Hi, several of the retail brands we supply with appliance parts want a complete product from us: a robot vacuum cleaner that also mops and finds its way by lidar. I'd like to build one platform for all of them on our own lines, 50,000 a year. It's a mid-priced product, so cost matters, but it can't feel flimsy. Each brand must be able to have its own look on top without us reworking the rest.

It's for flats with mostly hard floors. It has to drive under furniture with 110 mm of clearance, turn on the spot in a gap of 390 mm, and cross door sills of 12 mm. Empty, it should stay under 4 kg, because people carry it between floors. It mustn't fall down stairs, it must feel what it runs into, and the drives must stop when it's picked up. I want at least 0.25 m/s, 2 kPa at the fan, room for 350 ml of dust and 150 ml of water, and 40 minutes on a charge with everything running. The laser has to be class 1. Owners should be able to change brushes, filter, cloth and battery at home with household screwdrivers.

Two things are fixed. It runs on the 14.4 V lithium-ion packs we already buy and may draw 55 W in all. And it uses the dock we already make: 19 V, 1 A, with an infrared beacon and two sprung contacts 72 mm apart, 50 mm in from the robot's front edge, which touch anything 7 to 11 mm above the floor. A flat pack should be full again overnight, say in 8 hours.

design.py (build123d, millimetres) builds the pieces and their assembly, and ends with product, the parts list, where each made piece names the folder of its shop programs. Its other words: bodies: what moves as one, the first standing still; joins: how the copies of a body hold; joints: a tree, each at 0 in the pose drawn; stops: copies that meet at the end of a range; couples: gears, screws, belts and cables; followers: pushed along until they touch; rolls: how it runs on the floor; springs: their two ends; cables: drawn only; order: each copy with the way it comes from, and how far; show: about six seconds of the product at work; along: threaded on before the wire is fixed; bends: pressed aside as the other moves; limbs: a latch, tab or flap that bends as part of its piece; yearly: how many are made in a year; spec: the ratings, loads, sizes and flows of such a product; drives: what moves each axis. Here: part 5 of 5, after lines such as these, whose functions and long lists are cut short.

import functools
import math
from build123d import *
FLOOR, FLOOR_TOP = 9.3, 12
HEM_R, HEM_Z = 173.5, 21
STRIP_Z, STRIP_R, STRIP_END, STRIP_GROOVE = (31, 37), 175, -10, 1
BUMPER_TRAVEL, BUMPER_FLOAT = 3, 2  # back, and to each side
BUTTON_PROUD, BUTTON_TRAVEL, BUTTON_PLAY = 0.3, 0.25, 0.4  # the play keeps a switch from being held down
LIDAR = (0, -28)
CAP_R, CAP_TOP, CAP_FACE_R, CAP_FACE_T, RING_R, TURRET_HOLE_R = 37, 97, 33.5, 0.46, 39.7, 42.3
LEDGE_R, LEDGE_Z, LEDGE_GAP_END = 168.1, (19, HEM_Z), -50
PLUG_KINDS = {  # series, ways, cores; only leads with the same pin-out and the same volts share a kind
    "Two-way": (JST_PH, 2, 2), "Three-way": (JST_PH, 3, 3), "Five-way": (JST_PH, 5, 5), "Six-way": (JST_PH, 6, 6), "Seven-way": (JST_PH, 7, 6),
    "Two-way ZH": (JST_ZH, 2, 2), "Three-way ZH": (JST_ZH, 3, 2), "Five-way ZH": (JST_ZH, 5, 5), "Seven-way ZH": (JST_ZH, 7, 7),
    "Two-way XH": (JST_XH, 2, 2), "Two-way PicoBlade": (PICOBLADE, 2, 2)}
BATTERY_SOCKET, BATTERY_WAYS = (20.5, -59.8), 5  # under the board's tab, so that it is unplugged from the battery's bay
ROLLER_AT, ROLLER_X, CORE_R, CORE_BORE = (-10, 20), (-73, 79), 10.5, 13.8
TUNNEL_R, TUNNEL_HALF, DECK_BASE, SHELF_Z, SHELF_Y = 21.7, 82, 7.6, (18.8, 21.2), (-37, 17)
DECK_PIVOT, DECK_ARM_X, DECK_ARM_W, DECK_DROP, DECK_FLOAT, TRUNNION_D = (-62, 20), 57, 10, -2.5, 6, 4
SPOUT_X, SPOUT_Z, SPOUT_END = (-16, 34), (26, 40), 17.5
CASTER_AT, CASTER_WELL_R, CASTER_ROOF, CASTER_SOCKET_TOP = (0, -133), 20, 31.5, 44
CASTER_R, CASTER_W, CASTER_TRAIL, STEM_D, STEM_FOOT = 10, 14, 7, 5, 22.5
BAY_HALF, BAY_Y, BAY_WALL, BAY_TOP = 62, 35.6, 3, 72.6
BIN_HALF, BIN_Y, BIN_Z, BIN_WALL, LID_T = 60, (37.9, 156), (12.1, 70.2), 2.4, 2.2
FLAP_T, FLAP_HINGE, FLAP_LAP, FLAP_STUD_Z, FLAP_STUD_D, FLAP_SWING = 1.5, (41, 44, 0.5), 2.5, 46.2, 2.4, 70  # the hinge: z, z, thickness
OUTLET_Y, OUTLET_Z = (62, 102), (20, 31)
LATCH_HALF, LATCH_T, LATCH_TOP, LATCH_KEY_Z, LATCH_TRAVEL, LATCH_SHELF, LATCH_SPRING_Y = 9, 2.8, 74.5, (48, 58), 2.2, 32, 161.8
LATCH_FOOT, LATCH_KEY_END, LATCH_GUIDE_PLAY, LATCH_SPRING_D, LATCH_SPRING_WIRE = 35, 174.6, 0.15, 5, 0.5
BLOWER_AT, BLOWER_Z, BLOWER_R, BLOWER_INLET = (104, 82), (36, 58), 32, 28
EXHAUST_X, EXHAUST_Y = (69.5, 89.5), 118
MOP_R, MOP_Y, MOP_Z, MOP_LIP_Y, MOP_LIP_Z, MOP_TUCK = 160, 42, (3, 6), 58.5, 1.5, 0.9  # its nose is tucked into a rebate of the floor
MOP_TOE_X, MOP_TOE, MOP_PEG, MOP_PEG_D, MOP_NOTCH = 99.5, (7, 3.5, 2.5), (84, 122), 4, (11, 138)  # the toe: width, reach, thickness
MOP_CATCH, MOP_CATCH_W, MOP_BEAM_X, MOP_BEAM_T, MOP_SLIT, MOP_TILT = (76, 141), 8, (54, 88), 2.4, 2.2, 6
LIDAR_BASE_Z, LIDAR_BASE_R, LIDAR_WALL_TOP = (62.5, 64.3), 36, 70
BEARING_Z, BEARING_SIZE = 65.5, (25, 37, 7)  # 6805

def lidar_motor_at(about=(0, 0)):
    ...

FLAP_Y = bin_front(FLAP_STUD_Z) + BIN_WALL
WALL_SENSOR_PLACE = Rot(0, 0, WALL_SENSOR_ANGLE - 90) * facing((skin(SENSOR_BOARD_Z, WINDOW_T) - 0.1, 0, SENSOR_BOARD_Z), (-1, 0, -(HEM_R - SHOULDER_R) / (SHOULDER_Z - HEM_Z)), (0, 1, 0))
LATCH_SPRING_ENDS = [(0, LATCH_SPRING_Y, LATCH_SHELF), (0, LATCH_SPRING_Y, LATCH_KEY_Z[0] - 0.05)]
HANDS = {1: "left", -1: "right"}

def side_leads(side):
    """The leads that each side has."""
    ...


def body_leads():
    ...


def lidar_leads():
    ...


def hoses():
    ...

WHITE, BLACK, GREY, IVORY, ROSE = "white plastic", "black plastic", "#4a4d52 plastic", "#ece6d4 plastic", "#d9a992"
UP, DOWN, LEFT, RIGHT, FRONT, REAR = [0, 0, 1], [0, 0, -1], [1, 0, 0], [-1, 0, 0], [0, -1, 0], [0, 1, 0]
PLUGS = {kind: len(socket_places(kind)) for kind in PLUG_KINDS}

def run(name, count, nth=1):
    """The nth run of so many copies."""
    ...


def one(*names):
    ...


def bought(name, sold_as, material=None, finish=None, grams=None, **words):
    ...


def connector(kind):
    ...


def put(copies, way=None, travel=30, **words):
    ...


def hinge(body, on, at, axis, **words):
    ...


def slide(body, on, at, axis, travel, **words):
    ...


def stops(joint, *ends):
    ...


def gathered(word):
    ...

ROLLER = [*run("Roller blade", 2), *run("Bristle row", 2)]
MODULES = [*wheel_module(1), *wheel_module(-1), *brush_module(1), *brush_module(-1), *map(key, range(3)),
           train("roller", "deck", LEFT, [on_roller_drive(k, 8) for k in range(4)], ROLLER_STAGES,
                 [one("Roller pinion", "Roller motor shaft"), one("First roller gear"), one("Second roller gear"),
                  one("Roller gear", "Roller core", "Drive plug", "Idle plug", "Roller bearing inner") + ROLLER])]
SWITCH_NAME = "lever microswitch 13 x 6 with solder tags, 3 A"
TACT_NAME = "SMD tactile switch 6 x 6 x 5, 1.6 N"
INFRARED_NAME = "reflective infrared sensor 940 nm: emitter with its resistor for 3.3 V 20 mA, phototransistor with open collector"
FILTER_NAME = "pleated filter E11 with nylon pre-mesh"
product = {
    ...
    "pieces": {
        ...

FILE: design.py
        **bought("Lift switch", SWITCH_NAME, "PA6", BLACK, 0.7), **bought("Lift switch lever", SWITCH_NAME, "stainless steel 304", "stainless steel", 0.1),
        **bought("Tact switch", TACT_NAME, "PA6", BLACK, 0.25), **bought("Tact plunger", TACT_NAME, "PA6", BLACK, 0.03),
        **bought("Cliff sensor", INFRARED_NAME, "PC", BLACK, 1), **bought("Wall sensor", INFRARED_NAME, "PC", BLACK, 1),
        **bought("Bin sensor", "moulded reed sensor 14 x 4 x 4, 0.5 A", "PA6", BLACK, 0.6), **bought("Vane sensor", "slotted optical sensor, 2.4 mm gap", "PC", BLACK, 0.3),
        **bought("Speaker", "mylar loudspeaker 28 x 5, 8 ohm 1 W", "mild steel S235", "zinc steel", 5.5),
        **bought("Laser", "infrared laser module 780 nm, class 1, 3 V 30 mA", "brass C360", "brass", 3.5), **bought("Line camera", "linear image sensor with lens, 3.3 V", "PC", BLACK, 1.8),
        **bought("Sending coil", "bonded air coil 21 x 16 x 7, 24 uH", "copper", "copper", 5), **bought("Receiving coil", "bonded air coil 15 x 9 x 8, 14 uH", "copper", "copper", 4),
        **bought("Lidar belt", "round drive belt 65 x 1.5", "polyurethane", "black rubber", 0.5, flexible=True),
        **bought("Bristle tuft", "nylon bristle tuft 4.4 x 59", "bristle", "black bristle", 0.5), **bought("Bristle row", "nylon strip brush 152 x 12", "bristle", "black bristle", 2),
        **bought("Filter pleats", FILTER_NAME, "paper", "white paper", 4), **bought("Filter mesh", FILTER_NAME, "fabric", "white fabric", 0.4),
        **bought("Hook tape", "hook and loop tape 20 mm", "fabric", "white fabric", 0.8), **bought("Loop tape", "hook and loop tape 20 mm", "fabric", "white fabric", 0.8),
        **bought("Battery socket", f"JST B{BATTERY_WAYS}B-XH-A header, 3 A", "PA6", IVORY, 0.5), **bought("Battery plug", f"JST XHP-{BATTERY_WAYS} plug, 3 A", "PA6", WHITE, 0.4),
        **{name: piece for kind in PLUG_KINDS for name, piece in connector(kind).items()},
    },
    "bodies": {
        "frame": one("Chassis"),
        "bumper": one("Bumper", "Window", "Bumper strip", "Bumper rim", "Sensor board", "Wall sensor") + run("Rim screw", 6) + run("Sensor board screw", 2),
        "caster": one("Caster fork", "Caster stem", "Caster clip", "Caster axle"),
        "caster roller": one("Caster roller"),
        "deck": one("Deck", "Drive case", "Drive lid", "Drive bush", "Roller motor", "End cap", "Roller bearing outer", "Brush guard", "Guard lip")
        + run("Drive case screw", 2) + run("Drive lid screw", 3) + run("Drive gear pin", 2) + run("Roller motor screw", 2),
        "bin": one("Bin", "Bin lid", "Lid seal", "Inlet gasket", "Inlet flap", "Tank lid", "Tank plug", "Tank valve", "Filter frame", "Filter seal", "Filter mesh", "Filter pleats",
                   "Bin magnet", "Bin fascia", "Latch spring"),
        "latch": one("Bin latch"),
        "impeller": one("Impeller"),
        "lidar rotor": one("Lidar rotor", "Lidar bearing outer", "Receiving coil", "Scan board", "Laser mount", "Laser", "Line camera", "Lidar hood") + run("Mount screw", 2) + run("Hood screw", 3),
        "lidar pulley": one("Lidar pulley", "Lidar motor shaft"),
        **{name: copies for module in MODULES for name, copies in module.get("bodies", {}).items()},
    },
    "joins": [
        *gathered("joins"),
        # "glue" is double-sided tape under top plate, cap face and gaskets, and hot melt at the sensors and the speaker
        *[[*one(a, b), "glue"] for a, b in (
            ("Top plate", "Upper shell"), ("Cap face", "Turret guard"), ("Window", "Bumper"), ("Bumper strip", "Bumper"), ("Wall sensor", "Window"), ("Speaker", "Chassis"),
            ("Battery pad", "Chassis"), ("Intake duct", "Chassis"), ("Outlet gasket", "Chassis"), ("Blower gasket", "Intake duct"), ("Bin sensor", "Chassis"), ("Bin magnet", "Bin"),
            ("Guard lip", "Brush guard"), ("Drive plug", "Roller core"), ("Idle plug", "Roller core"), ("Filter mesh", "Filter frame"), ("Filter pleats", "Filter frame"), ("Sending coil", "Lidar base"),
            ("Receiving coil", "Lidar rotor"), ("Laser", "Laser mount"), ("Line camera", "Laser mount"), ("Bin fascia", "Bin"),
            ("Lid seal", "Bin lid"), ("Filter seal", "Filter frame"), ("Inlet gasket", "Bin"), ("Lidar bearing inner", "Lidar base"), ("Lidar bearing outer", "Lidar rotor"))],
        # bin lid, tank plug, end cap and all plugs hold by friction and are pulled off by hand
        *[[*one(a, b), "press"] for a, b in (
            ("Caster stem", "Caster fork"), ("Drive bush", "Drive case"), ("Roller pinion", "Roller motor shaft"), ("Roller bearing outer", "End cap"),
            ("Roller bearing inner", "Idle plug"), ("Lidar pulley", "Lidar motor shaft"), ("Lid seal", "Bin"), ("Tank plug", "Tank lid"), ("Tank valve", "Bin"), ("Inlet flap", "Bin"), ("Bellows", "Chassis"),
            ("Exhaust duct", "Blower scroll"), ("Exhaust foam", "Exhaust duct"), ("Battery plug", "Battery socket"))],
        # the weld is ultrasonic, on a bead that isn't drawn; guard and caster roller pull off their snaps by hand
        *[[*one(a, b), how] for a, b, how in (
            ("Tank lid", "Bin", "weld"), ("Brush guard", "Deck", "snap"), ("Mop plate", "Chassis", "snap"), ("Caster axle", "Caster fork", "snap"),
            ("Vane sensor", "Coil board", "solder"), ("Battery socket", "Main board", "solder"))],
        *[[copy, "Chassis-1", "glue"] for copy in run("Cliff sensor", 4)],
        *[[copy, "Chassis-1", "press"] for copy in run("Bumper switch", 2)],
        *[[copy, "Chassis-1", "stake"] for copy in run("Charging plate", 2)],
        *[[copy, "Drive case-1", "press"] for copy in run("Drive gear pin", 2)],
        *[[copy, "Roller core-1", "glue"] for copy in ROLLER],
        *[[copy, "Mop plate-1", "glue"] for copy in run("Hook tape", 3)],
        *[[copy, "Mop cloth-1", "sew"] for copy in run("Loop tape", 3)],
        *[join for kind, count in PLUGS.items() for socket, plug in zip(run(f"{kind} socket", count), run(f"{kind} plug", count))
          for join in ([socket, "Main board-1", "solder"], [plug, socket, "press"])],
    ],
    "joints": [
        slide("bumper", "frame", (0, -HEM_R, LEDGE_Z[1]), REAR, BUMPER_TRAVEL),  # a knock from the side runs it back along the V windows' flanks, 2 sideways and 2 back
        hinge("caster", "frame", (*CASTER_AT, CASTER_ROOF), UP),
        hinge("caster roller", "caster", (0, CASTER_AT[1] + CASTER_TRAIL, CASTER_R), LEFT),
        hinge("deck", "frame", (0, *DECK_PIVOT), LEFT, range=[DECK_DROP, DECK_FLOAT], holds_by="load", lifted=True),  # its weight lies on the roller; off the floor it drops onto its rests
        slide("bin", "frame", (0, BIN_Y[1], BIN_Z[0]), REAR, 140, comes_out=True, after={"latch": LATCH_TRAVEL}, holds_by=one("Bin latch", "Upper shell")),
        slide("latch", "bin", (0, BIN_Y[1] + 2, LATCH_KEY_Z[1]), DOWN, LATCH_TRAVEL),
        hinge("impeller", "frame", (*BLOWER_AT, BLOWER_Z[1]), UP),
        hinge("lidar rotor", "frame", (*LIDAR, BEARING_Z + BEARING_SIZE[2] / 2), UP),
        hinge("lidar pulley", "frame", (*lidar_motor_at(LIDAR), LIDAR_BASE_Z[0]), UP),
        *gathered("joints"),
    ],
    "stops": [
        *gathered("stops"),
        *stops("bumper", (0, "Bumper rim-1", "Chassis-1"), (BUMPER_TRAVEL, "Bumper-1", "Chassis-1")),
        *stops("deck", (DECK_DROP, "Deck-1", "Chassis-1"), (DECK_FLOAT, "Deck-1", "Upper shell-1")),
        *stops("bin", (0, "Inlet gasket-1", "Chassis-1")),
        *stops("latch", (0, "Bin latch-1", "Bin fascia-1"), (LATCH_TRAVEL, "Bin latch-1", "Bin fascia-1")),
    ],
    "couples": [*gathered("couples"), {"follows": "lidar pulley", "drive": "lidar rotor", "between": one("Lidar pulley", "Lidar rotor"), "belt": "Lidar belt-1"}],
    "followers": gathered("followers"),
    "limbs": [{"name": "flap", "of": "Inlet flap-1", "box": [[SPOUT_X[0] - 5, FLAP_Y - 1, SPOUT_Z[0] - 5], [SPOUT_X[1] + 5, FLAP_Y + 3, sum(FLAP_HINGE[:2]) / 2]],
               "at": [0, FLAP_Y + FLAP_HINGE[2] / 2, sum(FLAP_HINGE[:2]) / 2], "axis": LEFT, "range": [0, FLAP_SWING]}],
    "springs": [
        *gathered("springs"),
        {"copy": "Latch spring-1", "from": ["bin", list(LATCH_SPRING_ENDS[0])], "to": ["latch", list(LATCH_SPRING_ENDS[1])]},
    ],
    # the bellows' cuff is stretched over the deck's spout and bonded there
    "bends": [*[[copy, "Bumper-1"] for copy in run("Leaf spring", 2)], one("Bellows", "Deck"), ["Bristle tuft-6", "Right arm-1"]],
    "rolls": {"along": FRONT, "wheels": [["left wheel", "Tyre-1"], ["right wheel", "Tyre-2"], ["caster roller", "Caster roller-1"]]},
    "drives": [
        *gathered("drives"),
        {"joint": "roller", "by": one("Roller motor", "Roller motor shaft"), "rated": 0.05, "peak": 0.13, "speed": 1050 * 6},
        {"joint": "lidar rotor", "by": one("Lidar motor", "Lidar motor shaft"), "rated": 0.003, "peak": 0.01, "speed": 330 * 6},
        {"joint": "impeller", "by": one("Blower motor", "Impeller"), "rated": 0.015, "peak": 0.025, "speed": 16000 * 6},
    ],
    # Rails, all on the main board:
    #   pack 14.4 V (12 to 16.8), 4 A running, fused at 5 A: five wires, two for each pole and one for its thermistor
    #   battery rail: from the pack through the main switch, a MOSFET that the power key closes and the controller holds; off, the pack has no load; a shunt behind it shows the controller the sum for the 55 W cap
    #   dock 19 V 1 A: one wire from each charging plate; through a diode it feeds the 5 V converter, and the charger (0.6 A, 16.8 V), which starts by itself on a flat pack
    #   5 V 3 A: step-down converter from battery rail or dock; 3.3 V 0.8 A: regulator from the 5 V
    # Loads and inputs, each by the lead to the socket of its name:
    #   wheel motors, 1.2 A stalled: one DRV8870 bridge each; their Hall encoders on 3.3 V share the six-core lead, which has a service loop for the arm's drop
    #   roller motor, limited to 2 A, and side brush motors, 0.8 A stalled: a low-side MOSFET, shunt and diode each, on the battery rail
    #   blower, 2.5 A, 3.5 A peak, fused at 4 A: two AWG 24 cores and contacts for each pole, speed command and speed output to its own driver
    #   pump, 0.12 A, and lidar motor, 0.1 A: a low-side MOSFET and diode each, on 5 V; speaker: bridge amplifier on 5 V
    #   lidar: 5 V to the coil board, which sends power to the scan board and takes its data by light; the vane sensor gives speed and zero; both go to the mapping computer
    #   four cliff sensors, the wall sensor and the sensor board: emitters on a pulsed 3.3 V, signals to controller inputs
    #   two bumper switches, two lift switches, the bin's reed and the key board: controller inputs
    # There is no stop button: at a lift switch the controller takes all drivers' inputs low, at the power key it opens the main switch, and the inputs fall low when its watchdog resets it.
    # Leads that are soldered to a board are relieved by a dab of hot melt, and the loom is tied at the posts
    "cables": [*side_leads(1), *side_leads(-1), *body_leads(), *lidar_leads(), *hoses()],
    "order": [
        *gathered("order"),
        {"group": "caster roller", "steps": [put("Caster roller-1"), put("Caster axle-1", LEFT)]},
        {"group": "caster", "steps": [put("Caster fork-1"), put("Caster stem-1", UP), put("@caster roller", DOWN)]},
        {"group": "roller drive", "steps": [
            put("Drive case-1"), put(["Drive bush-1", *run("Drive gear pin", 2)], LEFT), put(one("Roller motor", "Roller motor shaft"), RIGHT),
            put(run("Roller motor screw", 2), LEFT), put("Roller pinion-1", LEFT)]},
        {"group": "deck", "steps": [
            put("Deck-1"), put("@roller drive", LEFT, 50), put(run("Drive case screw", 2), LEFT), put("First roller gear-1", LEFT), put("Second roller gear-1", LEFT),
            put("Roller gear-1", LEFT), put("Drive lid-1", LEFT), put(run("Drive lid screw", 3), LEFT)]},
        {"group": "roller", "steps": [
            put("Roller core-1"), *[put(copy, way) for copy, way in zip(ROLLER, (UP, DOWN, FRONT, REAR))], put("Drive plug-1", LEFT), put("Idle plug-1", RIGHT),
            put(one("Roller bearing outer", "Roller bearing inner"), RIGHT), put("End cap-1", RIGHT)]},
        {"group": "brush guard", "steps": [put("Brush guard-1"), put("Guard lip-1", DOWN)]},
        {"group": "coil board", "steps": [put("Coil board-1"), put("Vane sensor-1", UP)]},
        {"group": "lidar rotor", "steps": [
            put("Lidar rotor-1"), put("Receiving coil-1", DOWN), put(one("Lidar bearing outer", "Lidar bearing inner"), DOWN), put("Scan board-1", UP), put("Laser mount-1", UP),
            put(run("Mount screw", 2), UP), put(one("Laser", "Line camera"), UP)]},
        {"group": "lidar", "steps": [
            put("Lidar base-1"), put("Sending coil-1", UP), put(one("Lidar motor", "Lidar motor shaft"), DOWN), put(run("Lidar motor screw", 2), UP), put("Lidar pulley-1", UP),
            put("@coil board", DOWN), put(run("Coil board screw", 2), DOWN), put("@lidar rotor", UP),
            put("Lidar belt-1", in_place="wound"),  # an endless belt, stretched over both wheels
            put("Lidar hood-1", UP), put(run("Hood screw", 3), UP)]},
        {"group": "key board", "steps": [put("Key board-1"), put(run("Tact switch", 3) + run("Tact plunger", 3), UP)]},
        {"group": "shell", "steps": [put("Upper shell-1"), put("@lidar", DOWN, 50), put(run("Lidar screw", 4), DOWN), put("@key board", DOWN), put(run("Key board screw", 4), DOWN)]},
        {"group": "main board", "steps": [put("Main board-1"), put([copy for kind, count in PLUGS.items() for copy in run(f"{kind} socket", count)], UP), put("Battery socket-1", DOWN)]},
        {"group": "bumper", "steps": [
            put("Bumper-1"), put(one("Window", "Bumper strip"), FRONT, 170), put("Sensor board-1", REAR), put(run("Sensor board screw", 2), REAR),
            put("Wall sensor-1", Plane(WALL_SENSOR_PLACE).z_dir)]},
        {"group": "filter", "steps": [put("Filter frame-1"), put(one("Filter mesh", "Filter pleats"), LEFT), put("Filter seal-1", RIGHT)]},
        {"group": "bin lid", "steps": [put("Bin lid-1"), put("Lid seal-1", DOWN)]},
        {"group": "fascia", "steps": [put("Bin fascia-1"), put("Latch spring-1", FRONT), put("Bin latch-1", FRONT)]},
        {"group": "bin", "steps": [
            put("Bin-1"), put("Bin magnet-1", UP, 65), put(one("Tank valve", "Inlet gasket"), FRONT), put("Inlet flap-1", path=[[0, 6, 0], [0, 0, 50]]),
            put("Tank lid-1", UP), put("Tank plug-1", UP), put("@fascia", REAR), put("@filter", UP, 65), put("@bin lid", UP)]},
        {"group": "mop", "steps": [put("Mop plate-1"), put(run("Hook tape", 3) + run("Loop tape", 3), DOWN), put("Mop cloth-1", DOWN)]},
        {"group": "turret guard", "steps": [put("Turret guard-1"), put("Cap face-1", UP)]},

        put("Chassis-1"), put(run("Charging plate", 2), DOWN), put("@caster", DOWN, 50), put("Caster clip-1", FRONT, 12), put("Battery pad-1", DOWN, 50),
        put(run("Cliff sensor", 4) + one("Bin sensor"), UP, 70), put("Speaker-1", FRONT, 10), put(run("Leaf spring", 2), FRONT), put(run("Leaf screw", 2), FRONT),
        put(run("Bumper switch", 2) + run("Bumper switch lever", 2), UP),
        put("Water elbow-1", FRONT, 18), put("Elbow nut-1", REAR, 15), put("@deck", UP, 75), put(run("Deck clamp", 2), UP, 60), put(run("Clamp screw", 2), UP, 60), put("Bellows-1", REAR),
        *[put(f"@{hand} {module}", UP, 80) for module in ("wheel module", "brush drive") for hand in HANDS.values()],
        put(run("Cover screw", 6) + run("Side case screw", 4), DOWN),
        put("Intake duct-1", UP, 70), put("Outlet gasket-1", RIGHT), put("Blower gasket-1", UP, 50),
        put(one("Blower scroll", "Blower motor", "Impeller"), UP, 50), put(run("Blower screw", 3), UP, 50), put("Exhaust duct-1", REAR), put("Exhaust foam-1", REAR, 40),
        put("Pump-1", UP, 60), put(run("Pump screw", 2), UP, 60),
        put("@bumper", FRONT, 180), put("Bumper rim-1", DOWN), put(run("Rim screw", 6), DOWN),
        put("@main board", UP), put(run("Main board screw", 5), UP), put([copy for kind, count in PLUGS.items() for copy in run(f"{kind} plug", count)], UP),
        put("@bin", REAR, 140),
        put("@shell", UP, 70), put(run("Shell screw", 12), DOWN, 65),
        put("@turret guard", UP), put(run("Turret screw", 4), UP), put(["Power button-1", *run("Side button", 2), "Grey rim-1"], UP), put("Top plate-1", UP),
        put("Battery plug-1", path=[[0, 0, -8], [0, -20, 0], [0, 0, -45]]), put(one("Battery sleeve", "Battery cells"), DOWN, 50), put("Battery hatch-1", DOWN), put(run("Hatch screw", 2), DOWN),
        put("@roller", path=[[-6.5, 0, 0], [0, 0, -45]]), put("@brush guard", DOWN), put("@left brush", DOWN), put("@right brush", DOWN), put(run("Brush screw", 2), DOWN),
        put("@mop", turn={"at": [0, MOP_Y, FLOOR_TOP], "axis": RIGHT, "angle": MOP_TILT}, path=[[0, MOP_TOE[1] + 0.2, 0], [0, 0, -30]]),
    ],
    "show": [
        {"move": {"power key": BUTTON_TRAVEL}, "seconds": 0.3},
        {"move": {"power key": 0, "lidar rotor": 540, "impeller": -1440, "flap": FLAP_SWING, "roller": 720, "left brush": -180, "right brush": 180}, "seconds": 1},
        {"move": {"roll": 300, "lidar rotor": 2160, "impeller": -5760, "roller": 2880, "left brush": -900, "right brush": 900}, "seconds": 3, "steady": True},
        {"move": {"bumper": BUMPER_TRAVEL, "deck": DECK_FLOAT, "lidar rotor": 2430}, "seconds": 0.5},
        {"move": {"roll": 180, "bumper": 0, "deck": 0, "lidar rotor": 3240, "impeller": -7920, "roller": 3960, "left brush": -1260, "right brush": 1260}, "seconds": 1.5},
    ],
    "spec": {"size": [2 * STRIP_R, STRIP_R + LATCH_KEY_END, CAP_TOP], "grams": 3200, "volts": 14.4, "watts": 55,
             "flows": [{"of": "air", "in": [6, ROLLER_AT[0] + 15, DECK_BASE + 1], "out": [6, BIN_Y[0] + 30, SPOUT_Z[0]], "open": {"flap": FLAP_SWING}, "bore": 8},
                       {"of": "air", "in": [BAY_HALF - 2, BLOWER_AT[1], sum(OUTLET_Z) / 2], "out": [sum(EXHAUST_X) / 2, EXHAUST_Y + 5, sum(BLOWER_Z) / 2], "bore": 5}]},
}
